We supply ready-made cabling to data centres and telecom rooms.
Their technicians ask for a short LC duplex singlemode patch cord, to link transceivers and patch panels.

1. Volume is 500,000 cords a year. This is an everyday article bought on price, so cost weighs heavily.
2. It carries two 9/125 µm fibres. Position A at one end leads to B at the other, and a technician must be able to reverse that in the rack by hand.
3. It reaches between ports 1.3 m of cable run apart and ships in a 200 × 180 mm bag. No fibre may bend tighter than 30 mm radius, packed or in service.
4. Ports follow IEC 61754-20 / TIA-604-10. Openings are 4.69 mm square and 6.25 mm apart, for a 4.47 mm frame with a 3.1 mm nose bore, 3.4 mm deep. The key is 3.3 mm wide and stands 5.65 mm above the frame's underside. Latch ears are 4.3 mm wide with tops 5.05 mm above the axis, and catch 8.6 mm behind the nose. The 1.249 mm ferrule's tip lies 10.4 mm ahead of that catch when free, and 9.9 mm when mated, at 5 to 6 N.
5. Deep ports swallow 13.25 mm of plug. Whatever the fingers use must stay behind that.
6. Neighbouring duplex ports sit 13 mm apart, so a pair may be no wider. A plug with its strain relief and end protection is at most 55 mm long.
7. A thumb releases it without tools, at no more than 15 N per latch. It should draw back through other cords without catching.
8. Each leg survives a 50 N straight pull and a 15 N side pull, and stays usable. A latched plug keeps carrying light at 33 N.
9. Insertion loss is at most 0.75 dB and return loss at least 50 dB.
10. Use is indoors, -10 to 60 °C. Rigid plastics are rated V-0. Polished ends arrive clean and untouched.
11. We have moulding, stamping, die casting, machining, wire and tube work, plating, printing and fibre termination, and the usual suppliers of cable, precision parts and hardware.

## Design

**What the port leaves open**

The standard settles the front of each plug, so the free choices lie inside the 4.47 mm frame and behind it. Three loads matter: 50 N along a leg, 33 N on a latched plug and 15 N sideways. The side pull is the worst. As the strain relief bends, I estimate that it acts about 16 mm behind the housing's rim, which gives 15 × 16 = 240 N·mm.

**Two plugs and a clip, not one double plug**

A one-piece duplex body saves a part, but its fibres can't change places without taking it apart. I use two identical plugs in a removable clip. Its 1.74 mm middle wall stands in the 1.78 mm between the housings and sets the 6.25 mm pitch.

Each plug pushes in from the side. A 0.55 mm tab enters a slot over its roof, and a 0.8 mm jaw hooks 0.38 mm deep into a rebate underneath. The jaw is a 4.1 mm cantilever, so bending it down 0.38 mm takes about 3.3 N in moist polyamide. With friction at 0.3, the hook's slopes turn that into about 4 N to insert a plug and 14 N to remove it.

**A latch that grows from the rear**

To leave the port, the ears must drop from 5.05 to the key's top at 3.415 mm above the axis. A latch rooted behind the key, which ends 4.8 mm behind the nose, has at most 3.8 mm of lever. It would have to turn more than 20°, and its free end would point rearward, like a hook.

Rooted at the rear, the latch bends about a point 8.2 mm behind the catch, and 12° lowers the ears 1.7 mm. The leaf thickens from 0.55 to 0.85 mm toward its root, which spreads the bending. Over roughly 2.7 mm of leaf with a mean thickness of 0.7 mm, the surface strain is 0.21 × 0.7 / (2 × 2.7) = 2.7%. At a modulus of 1,100 MPa the bending moment is about 11 N·mm. With 2.4 mm of lever to the pad, that is about 4.5 N.

The leaf lies level with the catch, so a pull on the plug mostly stretches it. The neck behind the ears is 2.3 × 1.1 mm, and 33 N gives it a mean of 13 MPa. Two cheeks carry the ears' ramps down to the key's height, where the port's ledges meet them. Reliefs in the roof make room for the cheeks when the latch is pressed.

**Holding two 9 µm cores together**

A fixed ferrule would leave an air gap or overload the glass, depending on tolerance. This one is sprung. A zirconia ferrule sits in a steel barrel, whose 45° cone rests on a cone in the housing. The barrel's hexagon stops it from turning and offers six positions, so a ferrule whose bore offset is already known can be loaded with it to the best side.

The spring is 0.4 mm stainless wire, 2.7 mm outside, with seven active coils. Its rate is 70,000 × 0.4⁴ / (8 × 2.3³ × 7) = 2.6 N/mm. It is 7.3 mm long when free and 5.1 mm when mated, which gives 5.8 N. The barrel's tail meets the rear body after 1.0 mm of travel, with the spring at 4.6 mm. Nine or ten turns of wire are solid at 4.0 mm or less.

**Taking the pull round the glass**

Aramid yarn in the cord takes the load, clamped by a brass sleeve on a post. A post moulded in plastic would be cheapest. At 2.4 mm outside and 1.45 mm bore, though, the side pull stresses it to 240 / 1.18 = 200 MPa, against a yield of 45 to 50 MPa. So the post is brass, moulded into a plastic rear body, with 3.25 mm of its length inside the housing. Grooves hold it lengthwise and a knurl, which is not drawn, stops it turning.

The rear body snaps into the housing with two barbs. They bear on about 1.47 mm², so 50 N gives 34 MPa. Their lances are about 3 mm tall behind 2.2 mm windows, so the housing's walls keep them from splaying. The socket's corners are R0.85. Sharp ones would leave only 0.25 mm of wall beside the clip's rebate, where there is now 0.6 mm.

**Bend relief and clean tips**

An adhesive-lined shrink tube ties the jacket to the sleeve. Over it goes a soft boot that tapers from 5.4 to 3.1 mm, with six pairs of slots that alternate in direction. At 5.4 mm, neighbouring boots clear each other by 0.85 mm. A soft cap grips each ferrule's side and seats on the barrel, which keeps its floor 1.1 mm from the polished face.

**Two million plugs a year**

Housing, rear body and clip are moulded in V-0 polyamide 6. PEI would be stiffer and stronger, but our machines don't fill 0.6 mm walls with it, so I size for moist polyamide. The housing parts on its middle plane, so latch, slots and windows open sideways, and a core enters from each end. The front one also forms the gap between the latch's cheeks. The clip is pulled along the plugs' axis. Its gripping faces run that way too, but I leave them without draft, so that they hold the plugs parallel. Boot and cap are TPE mouldings.

Posts are turned from bar, sleeves cut from drawn tube and springs coiled. I buy the ferrule assembly, because its micron tolerances need a specialist's grinding. Zipcord and shrink tube are bought too.

**Order of assembly**

1. Mould each rear body round its post.
2. Load ferrule assembly and spring into the housing, and snap in the rear body.
3. Thread boot, shrink tube and sleeve onto each split leg.
4. Glue the fibre into the ferrule. The guide tube runs to 1.25 mm short of the post's mouth, so needle and fibre find their way.
5. Crimp the yarn, shrink the tube and seat the boot.
6. Polish, measure and cap the tip.
7. Clip the pairs in A-to-B order, coil and bag.

**Check against the brief**

- **Volume and cost (1):** the processes suit the volume; not costed, so a price per cord has to be worked out before release.
- **Polarity (2):** A-to-B order is met. Swapping needs no tool, but the estimated 14 N to unclip a plug holds only for moist plastic and is to be tested.
- **Reach and bag (3):** met, with 1.5 m of cord and a packed outline of about 175 × 155 mm.
- **Bend radius (3):** the coil has 74 mm. Where the legs spread, each shifts 2.375 mm sideways. Over 8 mm, that would bend them to 7 mm radius at best, so the zip is opened to 27 mm behind the boots and the legs spread over 21 mm. A free leg curves most at the ends of its spread, to 21² / (6 × 2.375) = 31 mm, so the need is met there. The bend in the boot under a side pull is to be tested. Mating also pushes the fibre back 0.5 mm. It must slide into the jacket, as bowing in the 1.0 mm guide tube would bend it too tightly; that has yet to be shown.
- **Port sizes and ferrule force (4):** sizes met as drawn. The force isn't shown: a new spring gives 5.8 N, but wire 1% over size already takes it past 6 N. The spring must be set nearer 5.5 N, with a tolerance on its force. The nose bore has no draft, which would narrow it to 3.04 mm at its floor. Its core is polished, so that it still pulls free. Play in the clip can put a nose about 0.15 mm off its place, and the clip must give to let both ferrules find their sleeves.
- **Deep ports (5):** met at rest, where pad and clip start at 13.6 mm or later. A full press swings the pad's front lip forward to about 13.3 mm, which leaves only 0.04 mm, less than the mould's tolerance. The lip must move back, and release from a deep port is to be tested.
- **Width and length (6):** met, at 11.65 mm over the boots and 48.7 mm with the cap.
- **Release (7):** missed when bone dry. Bending the leaf takes about 4.5 N moist and, at a modulus of about 3,000 MPa, 12 N dry. The ears also rub on the port's ledges under the ferrule spring's load, which at a friction of 0.3 adds 0.3 × 5.8 × 8.2 / 2.4 = 6 N. That makes about 10.5 N moist and 18 N dry; a leaf 0.1 mm thicker would take about 24 N dry. The thin leaf has a weaker return, though. Leaf and pad must be sized anew with the stiffer root that the 33 N load needs; press and return are then to be tested.
- **Snagging (7):** to be tested. The latch's tip faces forward, but the pad's rear face is steep, and must slope more gently if cords catch on it.
- **50 N pull (8):** to be tested. The barbs have a margin of about 1.3 on yield.
- **15 N side pull (8):** to be tested, and the weakest point. One groove of the post lies at the rim and sees about 340 MPa, around brass's yield. The corners of the housing's rim may also stretch for good, and I expect the plug to keep a lean of 1 to 2°. The groove must move off the rim, and whether the rim holds and a leaning plug still mates has to be worked out first.
- **33 N latched (8):** missed. The nose may move back 0.5 mm, which uses up the ferrule's whole mated stroke, and the ears' fillets may yield locally. The latch's root must be stiffer, as the neck's 5 mm stretch by only 5 × 13 / 1,100 = 0.06 mm; by how much has to be worked out with the thin leaf, so that the fibres still touch at 33 N. The latch is then to be tested.
- **Optical loss (9):** to be tested on polished cords.
- **Environment (10):** the rigid plastics are a V-0 grade, but the rating must be confirmed at the thin spots, such as the 0.4 mm of wall beside the latch reliefs. Temperature cycling is to be tested. Capped tips are met.

**A soft hold**

The model that follows still has the soft root, and the pad, post and spring that must change too. That holds up its release, as a new root and pad alter the housing's mould.

design.py (build123d, millimetres) builds the pieces and their assembly, and ends with product, the parts list, where each made piece names the folder of its shop programs. Its other words: bodies: what moves as one, the first standing still; joins: how the copies of a body hold; joints: a tree, each at 0 in the pose drawn; holds_by: the pair that keeps a setting, or hand, or load; loose: taken away before the rest moves; stops: copies that meet at the end of a range; springs: their two ends; cables: drawn only; order: each copy with the way it comes from, and how far; show: about six seconds of the product at work; stands: false if it is held, hung or bolted down; set: formed after fitting; in_place: wound, tied or threaded where it sits; limbs: a latch, tab or flap that bends as part of its piece; yearly: how many are made in a year; spec: the ratings, loads, sizes and flows of such a product; tools: tool points with their payload.

FILE: design.py
"""LC duplex singlemode patch cord: a coiled zipcord with two clipped plugs at each end."""
from math import cos, radians, sin, sqrt, tan

from build123d import *


# A plug's pieces lie along x. Names in _X are stations behind its nose; heights count from its axis.
DRAFT, CORE_TAPER, INSIDE_R, LAND, PLAY, SNUG = 0.5, 0.1, 0.2, 0.2, 0.1, 0.02
SLOPE = tan(radians(DRAFT))

# Mating face: LC duplex plug, IEC 61754-20 / TIA-604-10
PITCH = 6.25
FRAME, FRAME_R, NOSE_CHAMFER = 4.47, 0.4, 0.25
ROOF = FRAME / 2
NOSE_BORE_D, NOSE_BORE_L = 3.1, 3.4
KEY_W, KEY_TOP, KEY_X, KEY_L = 3.3, 5.65 - ROOF, 1.2, 3.6
EAR_W, EAR_TOP, NECK_W, CATCH_X = 4.3, 5.05, 2.3, 8.6
FERRULE_D, FERRULE_L, FERRULE_OUT, FACE_D = 1.249, 6.5, 4.95, 0.7
TIP_X = CATCH_X - 10.4
MATED, TRAVEL = 0.5, 1.0
CLEAR_X = 13.6  # a deep adapter takes 13.25 of the plug: pad and clip stay behind this, and the bridge's foot passes where the key does

# Housing
HOUSING_L, WALL = 20.0, 0.6
SLOT_L, SLOT_H, BRIDGE_T, FOOT_X = 4.4, 0.6, 0.5, 12.3
WINDOW_X, WINDOW_L, WINDOW_H = 14.0, 2.3, 2.2
REBATE, RELIEF_X, RELIEF_L, RELIEF_H = 0.4, 6.25, 2.25, 1.1  # for the clip's hook and the latch's cheeks
HOOK_LEAN = 30  # degrees off square, on hook and rebate: the hook still clicks in on a wide housing, and wedges it against the clip's wall
HOOK_RUN = REBATE * tan(radians(HOOK_LEAN))
THROAT_D, SEAT_AF, SEAT_LEAD, BORE_D, SOCKET_AF, SOCKET_R = 2.2, 2.65, 0.3, 3.0, 3.2, 0.85
BRIDGE_TOP, ROOT_X = ROOF + SLOT_H + BRIDGE_T, CLEAR_X + SLOT_L

# Latch, rooted at the rear. Its leaf lies in line with the catch, so that a pull on the cord doesn't bend it
LATCH_Z, LATCH_T, NECK_T, ROOT_R, BACK_Z, BACK_LEAN = 4.2, 0.55, 1.4, 0.6, 3.4, 20
ROOT_T, TAPER_X, TAPER_L, GAP_END_X = 0.85, 16.3, 2.2, 18.15  # the leaf thickens toward its root, so that it bends evenly along its length
PAD_LIP_Z, PAD_CREST_X, PAD_TOP, PAD_END_X, PAD_R, PAD_HOLE_D = 6.3, 14.9, 7.2, 15.6, 0.7, 0.7
EAR_FOOT, EAR_FLAT, RAMP_R = 3.95, 0.7, 3.5
CHEEK_X, CHEEK_L, CHEEK_T, HEEL_R, HEEL_GAP = 6.3, 1.6, 0.05, 0.5, 0.45
LATCH_SWING = 12  # degrees, until the tip lies on the roof and the ears are below the key's top
LEAF_TOP, ROOT_TOP, LEAF_X = LATCH_Z + LATCH_T, LATCH_Z + ROOT_T, (PAD_END_X + ROOT_X) / 2

# Barrel and guide tube, bought with the ferrule, and spring
BARREL_NOSE_D, BARREL_NOSE_L, FLANGE_AF, FLANGE_L = 2.0, 0.45, 2.5, 2.75
TAIL_D, TAIL_L, NIPPLE_D, NIPPLE_L, BARREL_BORE_D, FUNNEL_L = 1.8, 4.6, 1.1, 1.5, 0.8, 0.8
GUIDE_D, GUIDE_BORE_D, GUIDE_L = 1.3, 1.0, 15.0  # it lines the crimp post nearly to its mouth, so that needle and fibre enter it directly
SPRING_D, WIRE_D, COILS, SPRING_FREE = 2.7, 0.4, 7, 7.3  # 5.8 N when mated
BARREL_X, BARREL_L = TIP_X + FERRULE_OUT, FLANGE_L + TAIL_L
GUIDE_X, FERRULE_IN = BARREL_X + BARREL_L, FERRULE_L - FERRULE_OUT
SPRING_X, SPRING_L = BARREL_X + FLANGE_L, TAIL_L + TRAVEL

# Rear body
OVERTRAVEL, SPIGOT_PLAY, SEAT_L, WEB_W, LANCE_GAP = 0.15, 0.05, 1.1, 1.0, 0.45
WEB_KNEE_W, WEB_ROOT_W, WEB_GAP, KNEE_L = 1.1, 1.7, 0.9, 2.9  # the webs widen toward the post, so that the whole spigot bears a side pull
BARB_TIP_Y, BARB_W, BARB_L = 2.05, 1.9, 2.2
COLLAR_D, COLLAR_L, LIP_D, LIP_L = 3.5, 2.6, 4.1, 1.3
BODY_X, BOOT_X = SPRING_X + SPRING_L, HOUSING_L + OVERTRAVEL
SOCKET_X, SPIGOT_L, CRIMP_X = BODY_X - OVERTRAVEL, BOOT_X - BODY_X, BOOT_X + COLLAR_L

# Crimp post, sleeve and shrink tube
POST_D, POST_BORE_D, POST_IN, CRIMP_L, POST_CHAMFER = 2.4, 1.45, 6.0, 4.0, 0.15  # 3.25 of it lies inside the housing, against side pulls
GROOVE_D, GROOVE_W, GROOVE_START, GROOVE_PITCH, GROOVES = 2.1, 0.7, 0.6, 1.2, 3  # at each end, for plastic and yarn
KNURL_START, KNURL_L = 4.0, 1.5  # keeps the post from turning in the plastic
SLEEVE_D, SLEEVE_WALL, SLEEVE_L, CRIMP_AF, BELL_L = 3.4, 0.3, 6.3, 2.93, 0.3  # short, as it is the lever of a side pull
SHRUNK_BORE_D, SHRUNK_D, SHRINK_L, SHRINK_LAP, SHRINK_CONE_L = 1.0, 2.25, 10.0, 2.0, 2.0
POST_X, POST_L = CRIMP_X - POST_IN, POST_IN + CRIMP_L
GROOVE_ROWS = (GROOVE_START, POST_L - GROOVE_START - GROOVE_W - (GROOVES - 1) * GROOVE_PITCH)
SHRINK_X, JACKET_X = CRIMP_X + SLEEVE_L - SHRINK_LAP, POST_X + POST_L

# Boot
BOOT_D, BOOT_TIP_D, BOOT_L, BOOT_GRIP_L, EDGE_R = 5.4, 3.1, 24.7, 11.5, 0.3
FLEX_SLOTS, FLEX_START, FLEX_PITCH, FLEX_W, FLEX_WEB = 6, 13.0, 1.9, 0.6, 1.2
BOOT_ROOM_D, BOOT_NECK_D, BOOT_EXIT_D = 4.2, 2.35, 1.8

# Duplex clip
FLAG_W, FLAG_H, FLAG_T, FLAG_R, FLAG_Z, WAIST_TOP = 4.4, 2.7, 0.7, 0.6, 3.2, 5.0
TAB_T, JAW_T, HOOK_H, HOOK_L = 0.55, 0.8, REBATE, 0.8  # jaws and hooks
SHUT_OFF = 5  # degrees by which the wall's top rises behind the tabs, where the mould's halves shut on each other
CLIP_X, TAB_L = CLEAR_X + PLAY / 2, SLOT_L - PLAY
CLIP_L, CLIP_H, CLIP_TOP = HOUSING_L - CLIP_X, ROOF + SNUG + JAW_T, ROOF + SNUG + TAB_T

# Dust cap
CAP_D, CAP_HEAD_D, CAP_HEAD_L, CAP_OUT = 2.7, 3.3, 1.6, 3.8
CAP_BORE_D, CAP_MOUTH_D, CAP_FLOOR, CAP_GRIP_L, CAP_LEAD_L = 1.05, 1.45, 0.9, 2.4, 0.8
CAP_L = CAP_OUT + BARREL_X

# Zipcord: three turns, and a split end on the tangent to each side
LEG_D, LEG_PITCH, COIL_R, TURNS, RISE = 1.6, 1.5, 74, 3, 2.1
REACH, SPLIT, SPLAY_L = 83.5, 12, 21  # the legs spread gently enough for 30 mm radius
BUFFER_D, GLASS_D = 0.6, 0.125

ENDS = [Location((-REACH, -COIL_R, CLIP_H)), Location((REACH, -COIL_R, CLIP_H + TURNS * RISE), (0, 0, 180))]
PLUGS = [end * Pos(0, side * PITCH / 2) for end in ENDS for side in (-1, 1)]
CORNER = (Align.MIN, Align.MIN)


def turned(*points):
    """A solid of revolution about x, from its half section of (x, diameter) points."""
    with BuildPart() as solid:
        with BuildSketch():
            with BuildLine():
                Polyline([(x, d / 2) for x, d in points], close=True)
            make_face()
        revolve(axis=Axis.X)
    return solid.part


def tube(d, bore, length):
    return turned((0, bore), (length, bore), (length, d), (0, d))


def square_bar(af, r, length):
    """A rounded square along x that grows from af by the draft."""
    with BuildPart() as bar:
        with BuildSketch(Plane.YZ):
            RectangleRounded(af, af, r)
        extrude(amount=length)
        draft(faces().sort_by(Axis.X)[1:-1], Plane.YZ, -DRAFT)
    return bar.part


def back_x(z):
    """Where the leaning back of the latch's root lies at height z."""
    return HOUSING_L - (z - BACK_Z) * tan(radians(BACK_LEAN))


def sole_z(x):
    """The underside of the latch's tip, which lies flat on the roof when the latch is pressed."""
    return EAR_FOOT + (CATCH_X - x) * tan(radians(LATCH_SWING))


def housing_nose_bore():
    """Without draft, as the port needs its full width down to the floor."""
    return tube(NOSE_BORE_D, 0, NOSE_BORE_L)


def housing_rear_bore(end=HOUSING_L):
    """Throat, 45 degree cone that stops the barrel, hexagon that keys it, lead-in, the spring's room, and the rear body's square socket."""
    cone = BARREL_X + BARREL_NOSE_L + (THROAT_D - BARREL_NOSE_D) / 2
    with BuildPart() as bore:
        with BuildSketch(Plane.YZ):
            RegularPolygon(SEAT_AF / 2, 6, major_radius=False)
        extrude(amount=SPRING_X)
        add(turned((NOSE_BORE_L, 0), (SPRING_X, 0), (SPRING_X, BORE_D), (cone + (BORE_D - THROAT_D) / 2, BORE_D),
                   (cone, THROAT_D), (NOSE_BORE_L, THROAT_D)), mode=Mode.INTERSECT)
        add(turned((SPRING_X - SEAT_LEAD, 0), (SOCKET_X, 0), (SOCKET_X, BORE_D + 2 * SLOPE * SPRING_L),
                   (SPRING_X, BORE_D), (SPRING_X - SEAT_LEAD, SEAT_AF - PLAY)))
        add(Pos(SOCKET_X) * square_bar(SOCKET_AF, SOCKET_R, end - SOCKET_X))
    return bore.part


def cheek_gap(start):
    """The room between the latch's two cheeks, from start to the catch."""
    with BuildPart() as gap:
        with BuildSketch(Plane.XZ):
            Polygon((start, KEY_TOP), (CATCH_X, KEY_TOP), (CATCH_X, EAR_FOOT), (CHEEK_X, sole_z(CHEEK_X)), (start, sole_z(CHEEK_X)), align=None)
        extrude(amount=KEY_W / 2, both=True)
    return gap.part


def latch():
    """Bridge, root, tapered leaf, cored pad, neck and ears. The ears' ramps run down on two cheeks to the key's top, and lead under the port's ledges."""
    cheek_end, crest = CHEEK_X + CHEEK_L, (CATCH_X - EAR_FLAT, EAR_TOP)
    with BuildPart() as arm:
        with BuildSketch(Plane.XZ):
            with BuildLine():
                Polyline((GAP_END_X, BRIDGE_TOP), (CLEAR_X, BRIDGE_TOP), (CLEAR_X, ROOF + SLOT_H), (ROOT_X, ROOF + SLOT_H), (ROOT_X, 0),
                         (HOUSING_L, 0), (HOUSING_L, BACK_Z), (back_x(ROOT_TOP), ROOT_TOP), (TAPER_X + TAPER_L, ROOT_TOP), (TAPER_X, LEAF_TOP), (PAD_END_X, LEAF_TOP),
                         (PAD_CREST_X, PAD_TOP), (CLEAR_X, PAD_LIP_Z), (CLEAR_X, LATCH_Z + NECK_T), (CATCH_X, EAR_TOP), crest)
                RadiusArc(crest, (CHEEK_X, KEY_TOP + CHEEK_T), -RAMP_R)
                Polyline((CHEEK_X, KEY_TOP + CHEEK_T), (CHEEK_X, KEY_TOP), (cheek_end, sole_z(cheek_end)), (CATCH_X, EAR_FOOT), (CLEAR_X, LATCH_Z), (GAP_END_X, LATCH_Z))
                JernArc((GAP_END_X, LATCH_Z), (1, 0), (LATCH_Z - BRIDGE_TOP) / 2, -180)
            make_face()
            fillet(vertices().sort_by_distance((HOUSING_L, ROOT_TOP, 0))[0], ROOT_R)
            fillet([v for v in vertices() if CLEAR_X + LAND < v.X < LEAF_X], PAD_R)
            # A heel under the pad's rear edge lands just after the tip, so that a hard press can't rock the ears up again
            with Locations((PAD_END_X, BRIDGE_TOP + HEEL_GAP + HEEL_R)):
                Circle(HEEL_R)
            with Locations(((CLEAR_X + PAD_END_X) / 2, LATCH_Z + NECK_T)):
                Circle(PAD_HOLE_D / 2, mode=Mode.SUBTRACT)
        extrude(amount=FRAME / 2, both=True)
        # Seen from above, it narrows to the neck and widens to the ears
        with BuildSketch():
            Polygon((0, 0), (HOUSING_L, 0), (HOUSING_L, FRAME), (CLEAR_X, FRAME), (CLEAR_X, NECK_W / 2),
                    (CATCH_X, NECK_W / 2), (CATCH_X, EAR_W / 2), (0, EAR_W / 2), align=None)
            fillet(vertices().group_by(Axis.Y)[1], INSIDE_R)
            mirror(about=Plane.XZ)
        extrude(amount=PAD_TOP, mode=Mode.INTERSECT)
        add(cheek_gap(0), mode=Mode.SUBTRACT)
    return arm.part


def make_housing():
    relief_z = ROOF - RELIEF_H
    with BuildPart() as housing:
        with BuildSketch(Plane.YZ):
            RectangleRounded(FRAME, FRAME, FRAME_R)
        extrude(amount=HOUSING_L)
        chamfer(faces().sort_by(Axis.X)[0].edges(), NOSE_CHAMFER)
        # Reliefs in the roof's corners, into which the cheeks sink
        for side in (KEY_W / 2 - PLAY, -ROOF):
            with BuildSketch(Plane.XZ.offset(side)):
                Polygon((RELIEF_X, ROOF), (RELIEF_X + LAND, relief_z), (RELIEF_X + LAND + WALL, relief_z), (RELIEF_X + RELIEF_L, ROOF), align=None)
                fillet(vertices().group_by(Axis.Y)[0], INSIDE_R)
            extrude(amount=ROOF - KEY_W / 2 + PLAY, mode=Mode.SUBTRACT)
        # Hollow key at the nose, and the ramped foot of the bridge that spans the clip's slot and braces the latch's root
        with BuildSketch(Plane.XZ):
            with Locations((KEY_X, ROOF)):
                Rectangle(KEY_L, KEY_TOP - ROOF, align=CORNER)
            fillet(vertices().group_by(Axis.Y)[-1], FRAME_R)
            with Locations((KEY_X + WALL, ROOF)):
                RectangleRounded(KEY_L - 2 * WALL, WALL, INSIDE_R, align=CORNER, mode=Mode.SUBTRACT)
            Polygon((FOOT_X, ROOF), (CLEAR_X, ROOF), (CLEAR_X, BRIDGE_TOP), (CLEAR_X - LAND, BRIDGE_TOP), (FOOT_X, ROOF + SLOT_H), align=None)
        extrude(amount=KEY_W / 2, both=True)
        add(latch())
        # Sloped rebates for the clip's hook, and windows for the rear body's barbs
        with BuildSketch(Plane.YZ.offset(CLEAR_X)):
            Polygon((ROOF, -ROOF), (ROOF, REBATE - ROOF), (ROOF - REBATE, REBATE - ROOF), (ROOF - REBATE - HOOK_RUN, -ROOF), align=None)
            mirror(about=Plane.YZ)
        extrude(amount=SLOT_L, mode=Mode.SUBTRACT)
        with BuildSketch(Plane.XZ), Locations((WINDOW_X + WINDOW_L / 2, 0)):
            RectangleRounded(WINDOW_L, WINDOW_H, INSIDE_R)
        extrude(amount=FRAME, both=True, mode=Mode.SUBTRACT)
        add([housing_nose_bore(), housing_rear_bore()], mode=Mode.SUBTRACT)
    return housing.part


def make_ferrule():
    # A funnel leads the glass in. The tip is polished to a shallow dome; drawn flat
    bevel = (FERRULE_D - FACE_D) / 2
    return turned((0, GLASS_D), (FERRULE_L - FUNNEL_L, GLASS_D), (FERRULE_L, BARREL_BORE_D), (FERRULE_L, FERRULE_D), (bevel, FERRULE_D), (0, FACE_D))


def make_barrel():
    """The ferrule's hexagon flange: a cone in front, a bore for buffer and epoxy, a tail that guides the spring, and a nipple for the guide tube."""
    flare, end = FLANGE_L - BARREL_NOSE_L, BARREL_L + NIPPLE_L
    with BuildPart() as barrel:
        with BuildSketch(Plane.YZ):
            RegularPolygon(FLANGE_AF / 2, 6, major_radius=False)
        extrude(amount=end)
        add(turned((0, FERRULE_D), (FERRULE_IN, FERRULE_D), (FERRULE_IN, BARREL_BORE_D), (end - LAND, BARREL_BORE_D),
                   (end, GUIDE_BORE_D - PLAY / 2), (end, GUIDE_BORE_D), (end - LAND, NIPPLE_D), (BARREL_L, NIPPLE_D), (BARREL_L, TAIL_D), (FLANGE_L, TAIL_D),
                   (FLANGE_L, BARREL_NOSE_D + 2 * flare), (BARREL_NOSE_L, BARREL_NOSE_D), (0, BARREL_NOSE_D)), mode=Mode.INTERSECT)
    return barrel.part


def make_guide_tube():
    """As stretched over the barrel's nipple."""
    inside = [(0, NIPPLE_D), (NIPPLE_L, NIPPLE_D), (NIPPLE_L + LAND, GUIDE_BORE_D), (GUIDE_L, GUIDE_BORE_D)]
    return turned(*inside, *[(x, sqrt(d**2 + GUIDE_D**2 - GUIDE_BORE_D**2)) for x, d in reversed(inside)])


def make_spring():
    """The room that the coil takes as fitted."""
    with BuildPart() as spring:
        with BuildSketch():
            Circle(SPRING_D / 2)
            Circle(SPRING_D / 2 - WIRE_D, mode=Mode.SUBTRACT)
        extrude(amount=SPRING_L)
    return spring.part


def make_crimp_post():
    with BuildPart() as post:
        add(tube(POST_D, POST_BORE_D, POST_L))
        chamfer(edges().filter_by(GeomType.CIRCLE).group_by(SortBy.RADIUS)[-1], POST_CHAMFER)
        with Locations([(row + k * GROOVE_PITCH, 0, 0) for row in GROOVE_ROWS for k in range(GROOVES)]):
            add(tube(POST_D, GROOVE_D, GROOVE_W), mode=Mode.SUBTRACT)
    return post.part


def rear_body_bore():
    """Room for the guide tube, in line with the post's bore, and a flat gap that parts the two webs, so that no film forms beside it."""
    post, end = POST_X - BODY_X, POST_X + POST_L - BODY_X
    with BuildPart() as bore:
        with BuildSketch(Plane.YZ.offset(post)):
            RectangleRounded(WEB_ROOT_W + PLAY, WEB_GAP, PLAY)
        extrude(amount=-post)
        draft(faces().sort_by(Axis.X)[1:-1], Plane.YZ.offset(post), DRAFT)
        add(turned((0, 0), (end, 0), (end, POST_BORE_D), (post, POST_BORE_D), (0, POST_BORE_D + 2 * SLOPE * post)))
    return bore.part


def make_rear_body():
    """A square spigot with a barbed lance on each side. The lances are taller than the windows, so the housing's walls prop them against a pull on the cord."""
    end, catch, lip_h = CRIMP_X - BODY_X, WINDOW_X + WINDOW_L - BODY_X, (LIP_D - COLLAR_D) / 2
    lip, web, lance, side = end - LIP_L, WEB_W / 2, WEB_W / 2 + LANCE_GAP, (SOCKET_AF - SPIGOT_PLAY) / 2
    with BuildPart() as body:
        add(square_bar(2 * side, SOCKET_R, SPIGOT_L))
        chamfer(faces().sort_by(Axis.X)[0].edges(), LAND)
        # Barbs, and the slots that free the lances; behind its knee a lance turns outward, clear of the web
        with BuildSketch():
            Polygon((catch - BARB_L, 0), (catch, 0), (catch, BARB_TIP_Y), (catch - LAND, BARB_TIP_Y), (catch - BARB_L, side), align=None)
            mirror(about=Plane.XZ)
        extrude(amount=BARB_W / 2, both=True)
        with BuildSketch():
            Polygon((SEAT_L, web), (KNEE_L, WEB_KNEE_W / 2), (catch + LANCE_GAP, WEB_ROOT_W / 2), (catch + LANCE_GAP, ROOF), (catch, ROOF),
                    (catch, WEB_ROOT_W / 2 + LANCE_GAP), (KNEE_L, lance), (SEAT_L, lance), align=None)
            fillet(vertices().group_by(Axis.X)[0] + vertices().group_by(Axis.X)[-1], INSIDE_R)
            mirror(about=Plane.XZ)
        extrude(amount=ROOF, both=True, mode=Mode.SUBTRACT)
        # Collar, with its lip for the boot; a flat on the lip keeps the gate's vestige off the boot
        add(turned((SPIGOT_L, 0), (end, 0), (end, COLLAR_D), (lip + lip_h + LAND, LIP_D), (lip + lip_h, LIP_D), (lip, COLLAR_D), (SPIGOT_L, COLLAR_D)))
        with BuildSketch(), Locations((lip, COLLAR_D / 2)):
            Rectangle(LIP_L, LIP_D, align=CORNER)
        extrude(amount=ROOF, both=True, mode=Mode.SUBTRACT)
        add([rear_body_bore(), Pos(POST_X - BODY_X) * make_crimp_post()], mode=Mode.SUBTRACT)
    return body.part


def make_crimp_sleeve():
    """As crimped: a hexagon on the post, and still round behind it."""
    bore, bell = SLEEVE_D - 2 * SLEEVE_WALL, CRIMP_L + BELL_L
    with BuildPart() as sleeve:
        with BuildSketch(Plane.YZ):
            RegularPolygon(CRIMP_AF / 2, 6, major_radius=False)
            Circle(POST_D / 2, mode=Mode.SUBTRACT)
        extrude(amount=CRIMP_L)
        add(turned((CRIMP_L, POST_D), (bell, bore), (SLEEVE_L, bore), (SLEEVE_L, SLEEVE_D), (bell, SLEEVE_D), (CRIMP_L, POST_D + 2 * SLEEVE_WALL)))
    return sleeve.part


def make_shrink_tube():
    """As shrunk tight on the sleeve and the cord's jacket, with the section area that it has when shrunk freely."""
    inside = [(0, SLEEVE_D - PLAY), (SHRINK_LAP, SLEEVE_D - PLAY), (SHRINK_LAP + SHRINK_CONE_L, LEG_D), (SHRINK_L, LEG_D)]
    return turned(*inside, *[(x, sqrt(d**2 + SHRUNK_D**2 - SHRUNK_BORE_D**2)) for x, d in reversed(inside)])

def boot_bore():
    """A 45 degree shoulder that hooks behind the rear body's lip, room for the crimp, and a neck, drawn unstretched, that squeezes the shrink tube."""
    mouth, shrink = COLLAR_L - LIP_L, SHRINK_X - BOOT_X + 2 * LAND
    room = shrink + SHRINK_LAP
    return turned((0, 0), (BOOT_L, 0), (BOOT_L, BOOT_EXIT_D), (shrink + SHRINK_L, BOOT_NECK_D - CORE_TAPER), (room + SHRINK_CONE_L + 2 * LAND, BOOT_NECK_D),
                  (room, BOOT_ROOM_D - CORE_TAPER), (mouth + (BOOT_ROOM_D - COLLAR_D) / 2, BOOT_ROOM_D), (mouth, COLLAR_D), (0, COLLAR_D))


def make_boot():
    with BuildPart() as boot:
        add(turned((0, 0), (BOOT_L, 0), (BOOT_L, BOOT_TIP_D), (BOOT_GRIP_L, BOOT_D), (0, BOOT_D)))
        rims = edges().filter_by(GeomType.CIRCLE).sort_by(Axis.X)
        fillet([rims[0], rims[-1]], EDGE_R)
        add(boot_bore(), mode=Mode.SUBTRACT)
        # Pairs of flex slots, each square to the pair before
        for k in range(FLEX_SLOTS):
            with Locations(Location((FLEX_START + k * FLEX_PITCH, 0, 0), (90 * k, 0, 0))), GridLocations(0, BOOT_D + FLEX_WEB, 1, 2):
                Box(FLEX_W, BOOT_D, BOOT_D, mode=Mode.SUBTRACT)
    return boot.part


def flag_x(z):
    """The front of the clip's flags at height z, from the clip's front: they lean along the latches' backs."""
    return back_x(z) + PLAY - CLIP_X


def wall_top(x):
    """The height of the clip's middle wall behind the tabs, at x from the clip's front."""
    return CLIP_TOP + (x - TAB_L) * tan(radians(SHUT_OFF))


def make_duplex_clip():
    """The origin lies between the plugs, at the clip's front. The faces that grip have no draft, and hold each nose within 0.15."""
    wall, side, under = PITCH / 2 - ROOF - SNUG, PITCH / 2 + ROOF, ROOF + SNUG
    hook, flag_top, waist = side - REBATE + SNUG, FLAG_Z + FLAG_H, flag_x(WAIST_TOP)
    with BuildPart() as clip:
        # Two polarity flags on a waist
        with BuildSketch(Plane.YZ):
            with Locations((0, FLAG_Z + FLAG_H / 2)), GridLocations(2 * side - FLAG_W, 0, 2, 1):
                RectangleRounded(FLAG_W, FLAG_H, FLAG_R)
            with Locations((-PITCH / 2, FLAG_Z)):
                Rectangle(PITCH, WAIST_TOP - FLAG_Z, align=CORNER)
        extrude(amount=2 * CLIP_L)
        with BuildSketch(Plane.XZ):
            Polygon((flag_x(FLAG_Z), FLAG_Z), (flag_x(FLAG_Z) + FLAG_T, FLAG_Z), (flag_x(flag_top) + FLAG_T, flag_top), (flag_x(flag_top), flag_top), align=None)
        extrude(amount=side, both=True, mode=Mode.INTERSECT)
        # Middle wall, which rises to the waist
        with BuildSketch(Plane.XZ):
            Polygon((0, -CLIP_H), (CLIP_L, -CLIP_H), (CLIP_L, under), (flag_x(FLAG_Z) + FLAG_T, FLAG_Z), (waist + FLAG_T, WAIST_TOP),
                    (waist, WAIST_TOP), (waist, wall_top(waist)), (TAB_L, CLIP_TOP), (0, CLIP_TOP), align=None)
        extrude(amount=wall, both=True)
        # Upper tabs that fill the housings' slots, and hooked jaws below
        with BuildSketch(Plane.YZ):
            Polygon((0, -CLIP_H), (hook + HOOK_L, -CLIP_H), (hook + HOOK_L, -under), (hook + LAND, HOOK_H - under), (hook, HOOK_H - under), (hook - HOOK_RUN, -under),
                    (wall, -under), (wall, under), (side, under), (side, CLIP_TOP), (0, CLIP_TOP), align=None)
            fillet([v for v in vertices() if v.X > 0 and (v.X < side / 2 or v.Y > 0)], INSIDE_R)
            mirror(about=Plane.YZ)
        extrude(amount=TAB_L)
    return clip.part


def make_dust_cap():
    """Drawn unstretched: a band grips the ferrule's side. The mouth seats on the barrel, which keeps the floor off the polished face."""
    stem_root, band = CAP_D + 2 * SLOPE * (CAP_L - CAP_HEAD_L), CAP_FLOOR + CAP_GRIP_L
    with BuildPart() as cap:
        add(turned((0, 0), (CAP_FLOOR, 0), (CAP_FLOOR, CAP_BORE_D), (band, CAP_BORE_D), (band + CAP_LEAD_L, CAP_MOUTH_D - CORE_TAPER), (CAP_L, CAP_MOUTH_D), (CAP_L, CAP_D),
                   (CAP_HEAD_L, stem_root), (CAP_HEAD_L, CAP_HEAD_D), (0, CAP_HEAD_D - 2 * SLOPE * CAP_HEAD_L)))
        fillet(faces().sort_by(Axis.X)[0].edges(), EDGE_R)
    return cap.part


if __name__ == "__main__":
    housing, ferrule, barrel, guide, spring = make_housing(), make_ferrule(), make_barrel(), make_guide_tube(), make_spring()
    body, post, sleeve, shrink = make_rear_body(), make_crimp_post(), make_crimp_sleeve(), make_shrink_tube()
    boot, clip, cap = make_boot(), make_duplex_clip(), make_dust_cap()
    assembly = Compound(children=[
        *[plug * housing for plug in PLUGS],  # Housing
        *[plug * Pos(TIP_X) * ferrule for plug in PLUGS],  # Ferrule
        *[plug * Pos(BARREL_X) * barrel for plug in PLUGS],  # Barrel
        *[plug * Pos(GUIDE_X) * guide for plug in PLUGS],  # Guide tube
        *[plug * Pos(SPRING_X) * Rot(Y=90) * spring for plug in PLUGS],  # Spring
        *[plug * Pos(BODY_X) * body for plug in PLUGS],  # Rear body
        *[plug * Pos(POST_X) * post for plug in PLUGS],  # Crimp post
        *[plug * Pos(CRIMP_X) * sleeve for plug in PLUGS],  # Crimp sleeve
        *[plug * Pos(SHRINK_X) * shrink for plug in PLUGS],  # Shrink tube
        *[plug * Pos(BOOT_X) * boot for plug in PLUGS],  # Boot
        *[plug * Pos(-CAP_OUT) * cap for plug in PLUGS],  # Dust cap
        *[end * Pos(CLIP_X) * clip for end in ENDS],  # Duplex clip
    ])

NUMBERS, PAIRS, CAP_OFF = (1, 2, 3, 4), ((1, 2), (3, 4)), 10
FERRULE = "LC singlemode ferrule assembly: zirconia 1.249 x 6.5, pressed into a hexagon flange, with guide tube"
BLUE, WHITE, YELLOW = "#0088b8 plastic", "white plastic", "#f5f04a plastic"


def at(n, x, z=0):
    """The point of plug n that lies x behind its nose and z over its axis."""
    return list((PLUGS[n - 1] * Pos(x, 0, z)).position)


def way(n, sign=1):
    """Along plug n: rearward, or forward with sign -1."""
    return [sign if n in PAIRS[0] else -sign, 0, 0]


def leg(near, far, side):
    """One half of the zipcord, from plug to plug: it joins the other half, runs round the coil and splits off again."""
    r, splay = COIL_R - side * LEG_PITCH / 2, REACH - SPLIT - SPLAY_L
    lead_in = [(p, way(near)) for p in (at(near, JACKET_X), at(near, splay), [-SPLIT, -r, CLIP_H])]
    coil = [([r * sin(radians(a)), -r * cos(radians(a)), CLIP_H + RISE * a / 360], [cos(radians(a)), sin(radians(a)), 0]) for a in range(0, 360 * TURNS + 1, 30)]
    lead_out = [(p, way(far, -1)) for p in ([SPLIT, -r, CLIP_H + TURNS * RISE], at(far, splay), at(far, JACKET_X))]
    return {"d": LEG_D, "finish": YELLOW, "through": [["cord", *p] for p in lead_in + coil + lead_out]}


def fibre(n):
    """The buffered fibre from the jacket to the ferrule, and its bare glass, which is glued in and polished flush."""
    tip, back, jacket = [f"ferrule {n}", at(n, TIP_X), way(n)], [f"ferrule {n}", at(n, TIP_X + FERRULE_L), way(n)], ["cord", at(n, JACKET_X), way(n)]
    return [{"d": BUFFER_D, "finish": WHITE, "through": [back, jacket]}, {"d": GLASS_D, "finish": "clear", "through": [tip, back]}]


def each(joint, value):
    return {f"{joint} {n}": value for n in NUMBERS}


product = {
    "name": "LC duplex singlemode patch cord",
    "yearly": 500000,
    "pieces": {
        "Housing": {"folder": "housing", "material": "PA6 V0", "finish": BLUE},  # the usual PEI won't fill 0.6 walls here; sized for moist polyamide
        "Ferrule": {"bought": FERRULE, "material": "ceramic", "finish": "white ceramic", "grams": 0.05},
        "Barrel": {"bought": FERRULE, "material": "stainless steel 303", "finish": "stainless steel", "grams": 0.16},
        "Guide tube": {"bought": FERRULE, "material": "PTFE", "finish": WHITE, "grams": 0.02},
        "Spring": {"folder": "spring", "material": "stainless steel 304", "finish": "stainless steel"},
        "Rear body": {"folder": "rear_body", "material": "PA6 V0", "finish": BLUE},
        "Crimp post": {"folder": "crimp_post", "material": "brass C360", "finish": "brass"},
        "Crimp sleeve": {"folder": "crimp_sleeve", "material": "brass C260", "finish": "brass", "set": True},
        "Shrink tube": {"bought": "adhesive-lined polyolefin heat-shrink tube 4/1 x 10", "material": "LDPE", "finish": "black plastic", "grams": 0.03},  # cross-linked
        "Boot": {"folder": "boot", "material": "TPE", "finish": BLUE},
        "Dust cap": {"folder": "dust_cap", "material": "TPE", "finish": WHITE},
        "Duplex clip": {"folder": "duplex_clip", "material": "PA6 V0", "finish": WHITE},
    },
    "bodies": {
        "cord": ["Housing-1"],  # both ends, though only the limp zipcord joins them
        **{f"ferrule {n}": [f"Barrel-{n}", f"Ferrule-{n}", f"Guide tube-{n}"] for n in NUMBERS},
        **{f"cap {n}": [f"Dust cap-{n}"] for n in NUMBERS},
    },
    "joins": [join for n in NUMBERS for join in (
        [f"Ferrule-{n}", f"Barrel-{n}", "press"],  # these two joins come with the bought ferrule assembly
        [f"Guide tube-{n}", f"Barrel-{n}", "press"],
        [f"Rear body-{n}", f"Crimp post-{n}", "overmould"],
        [f"Rear body-{n}", f"Housing-{n}", "snap"],
        [f"Housing-{n}", f"Duplex clip-{(n + 1) // 2}", "snap"],
        [f"Crimp sleeve-{n}", f"Crimp post-{n}", "crimp"],  # it clamps the cord's yarn in the grooves; the yarn is not drawn
        [f"Shrink tube-{n}", f"Crimp sleeve-{n}", "press"],  # slid on wide and shrunk by heat, which also melts its lining onto sleeve and jacket
        [f"Boot-{n}", f"Rear body-{n}", "snap"],
    )],
    "joints": [joint for n in NUMBERS for joint in (
        {"name": f"ferrule {n}", "type": "slide", "on": "cord", "moves": f"ferrule {n}", "at": at(n, SPRING_X), "axis": way(n), "range": [0, TRAVEL]},
        {"name": f"cap {n}", "type": "slide", "on": f"ferrule {n}", "moves": f"cap {n}", "at": at(n, 0), "axis": way(n, -1), "range": [0, CAP_OFF],
         "loose": True, "holds_by": [f"Dust cap-{n}", f"Ferrule-{n}"]},  # it grips with about 3 N until it is pulled off
    )],
    "limbs": [{"name": f"latch {n}", "of": f"Housing-{n}", "box": [[CHEEK_X - LAND, -FRAME, (BRIDGE_TOP + KEY_TOP) / 2], [LEAF_X, FRAME, PAD_TOP]],
               "at": at(n, LEAF_X, LATCH_Z + LATCH_T / 2), "axis": [0, -way(n)[0], 0], "range": [0, LATCH_SWING]} for n in NUMBERS],
    "stops": [stop for n in NUMBERS for stop in (
        {"joint": f"ferrule {n}", "at": 0, "between": [f"Barrel-{n}", f"Housing-{n}"]},
        {"joint": f"ferrule {n}", "at": TRAVEL, "between": [f"Barrel-{n}", f"Rear body-{n}"]},
    )],
    "springs": [{"copy": f"Spring-{n}", "from": [f"ferrule {n}", at(n, SPRING_X)], "to": ["cord", at(n, BODY_X)]} for n in NUMBERS],
    # Bought 9/125 zipcord, about 1.5 m; position A at one end leads to B at the other. Each fibre runs unbroken through its leg,
    # but is drawn only inside the plugs
    "cables": [leg(1, 4, -1), leg(2, 3, 1), *[cable for n in NUMBERS for cable in fibre(n)]],
    "order": [
        *[step for n in NUMBERS for step in (
            {"group": f"rear set {n}", "steps": [{"put": [f"Crimp post-{n}"]}, {"put": [f"Rear body-{n}"], "in_place": "poured"}]},  # insert-moulded
            {"group": f"plug {n}", "steps": [
                {"put": [f"Housing-{n}"]},
                {"put": [f"Ferrule-{n}", f"Barrel-{n}", f"Guide tube-{n}"], "from": way(n), "travel": 25},
                {"put": [f"Spring-{n}"], "from": way(n), "travel": 25},
                {"put": [f"@rear set {n}"], "from": way(n), "travel": 20},
                # These three wait on the cord's leg while the fibre is glued in; the tip is polished before it is capped
                *[{"put": [f"{piece}-{n}"], "from": way(n), "travel": 15} for piece in ("Crimp sleeve", "Shrink tube", "Boot")],
                {"put": [f"Dust cap-{n}"], "from": way(n, -1), "travel": CAP_OFF}]},
        )],
        *[{"group": f"pair {end}", "steps": [
            {"put": [f"Duplex clip-{end}"]},
            {"put": [f"@plug {a}"], "from": [0, -way(a)[0], 0], "travel": 8},
            {"put": [f"@plug {b}"], "from": [0, way(b)[0], 0], "travel": 8}]} for end, (a, b) in enumerate(PAIRS, 1)],
        *[{"put": [f"@pair {end}"], "from": [0, 0, 1], "travel": 15} for end in (1, 2)],
    ],
    "show": [
        {"move": each("cap", CAP_OFF), "seconds": 1},
        {"move": each("latch", LATCH_SWING), "seconds": 0.8},
        {"move": each("ferrule", TRAVEL), "seconds": 0.6},
        {"move": each("latch", 0) | each("ferrule", MATED), "seconds": 0.6},
        {"move": each("latch", LATCH_SWING), "seconds": 0.8},
        {"move": each("ferrule", 0), "seconds": 0.6},
        {"move": each("latch", 0), "seconds": 0.6},
        {"move": each("cap", 0), "seconds": 1},
    ],
    "stands": False,  # in service it hangs between its two ports
    "spec": {
        "mates": [["Housing-1", "LC duplex plug"], ["Housing-3", "LC duplex plug"]],
        "swap": {"pull": way(1), "grip": "Duplex clip-1", "release": "latch 1", "tools": False},  # a thumb presses latches 1 and 2 together
        "grams": 6,  # the four plugs alone; the zipcord adds about 8
        "loads": [{"on": "Crimp post-1", "newtons": 50, "way": way(1)},
                  {"on": "Crimp sleeve-1", "newtons": 15, "way": [0, -1, 0]},
                  {"on": "Housing-1", "newtons": 33, "way": way(1, -1), "at": at(1, CATCH_X, (EAR_FOOT + EAR_TOP) / 2)}],
    },
}
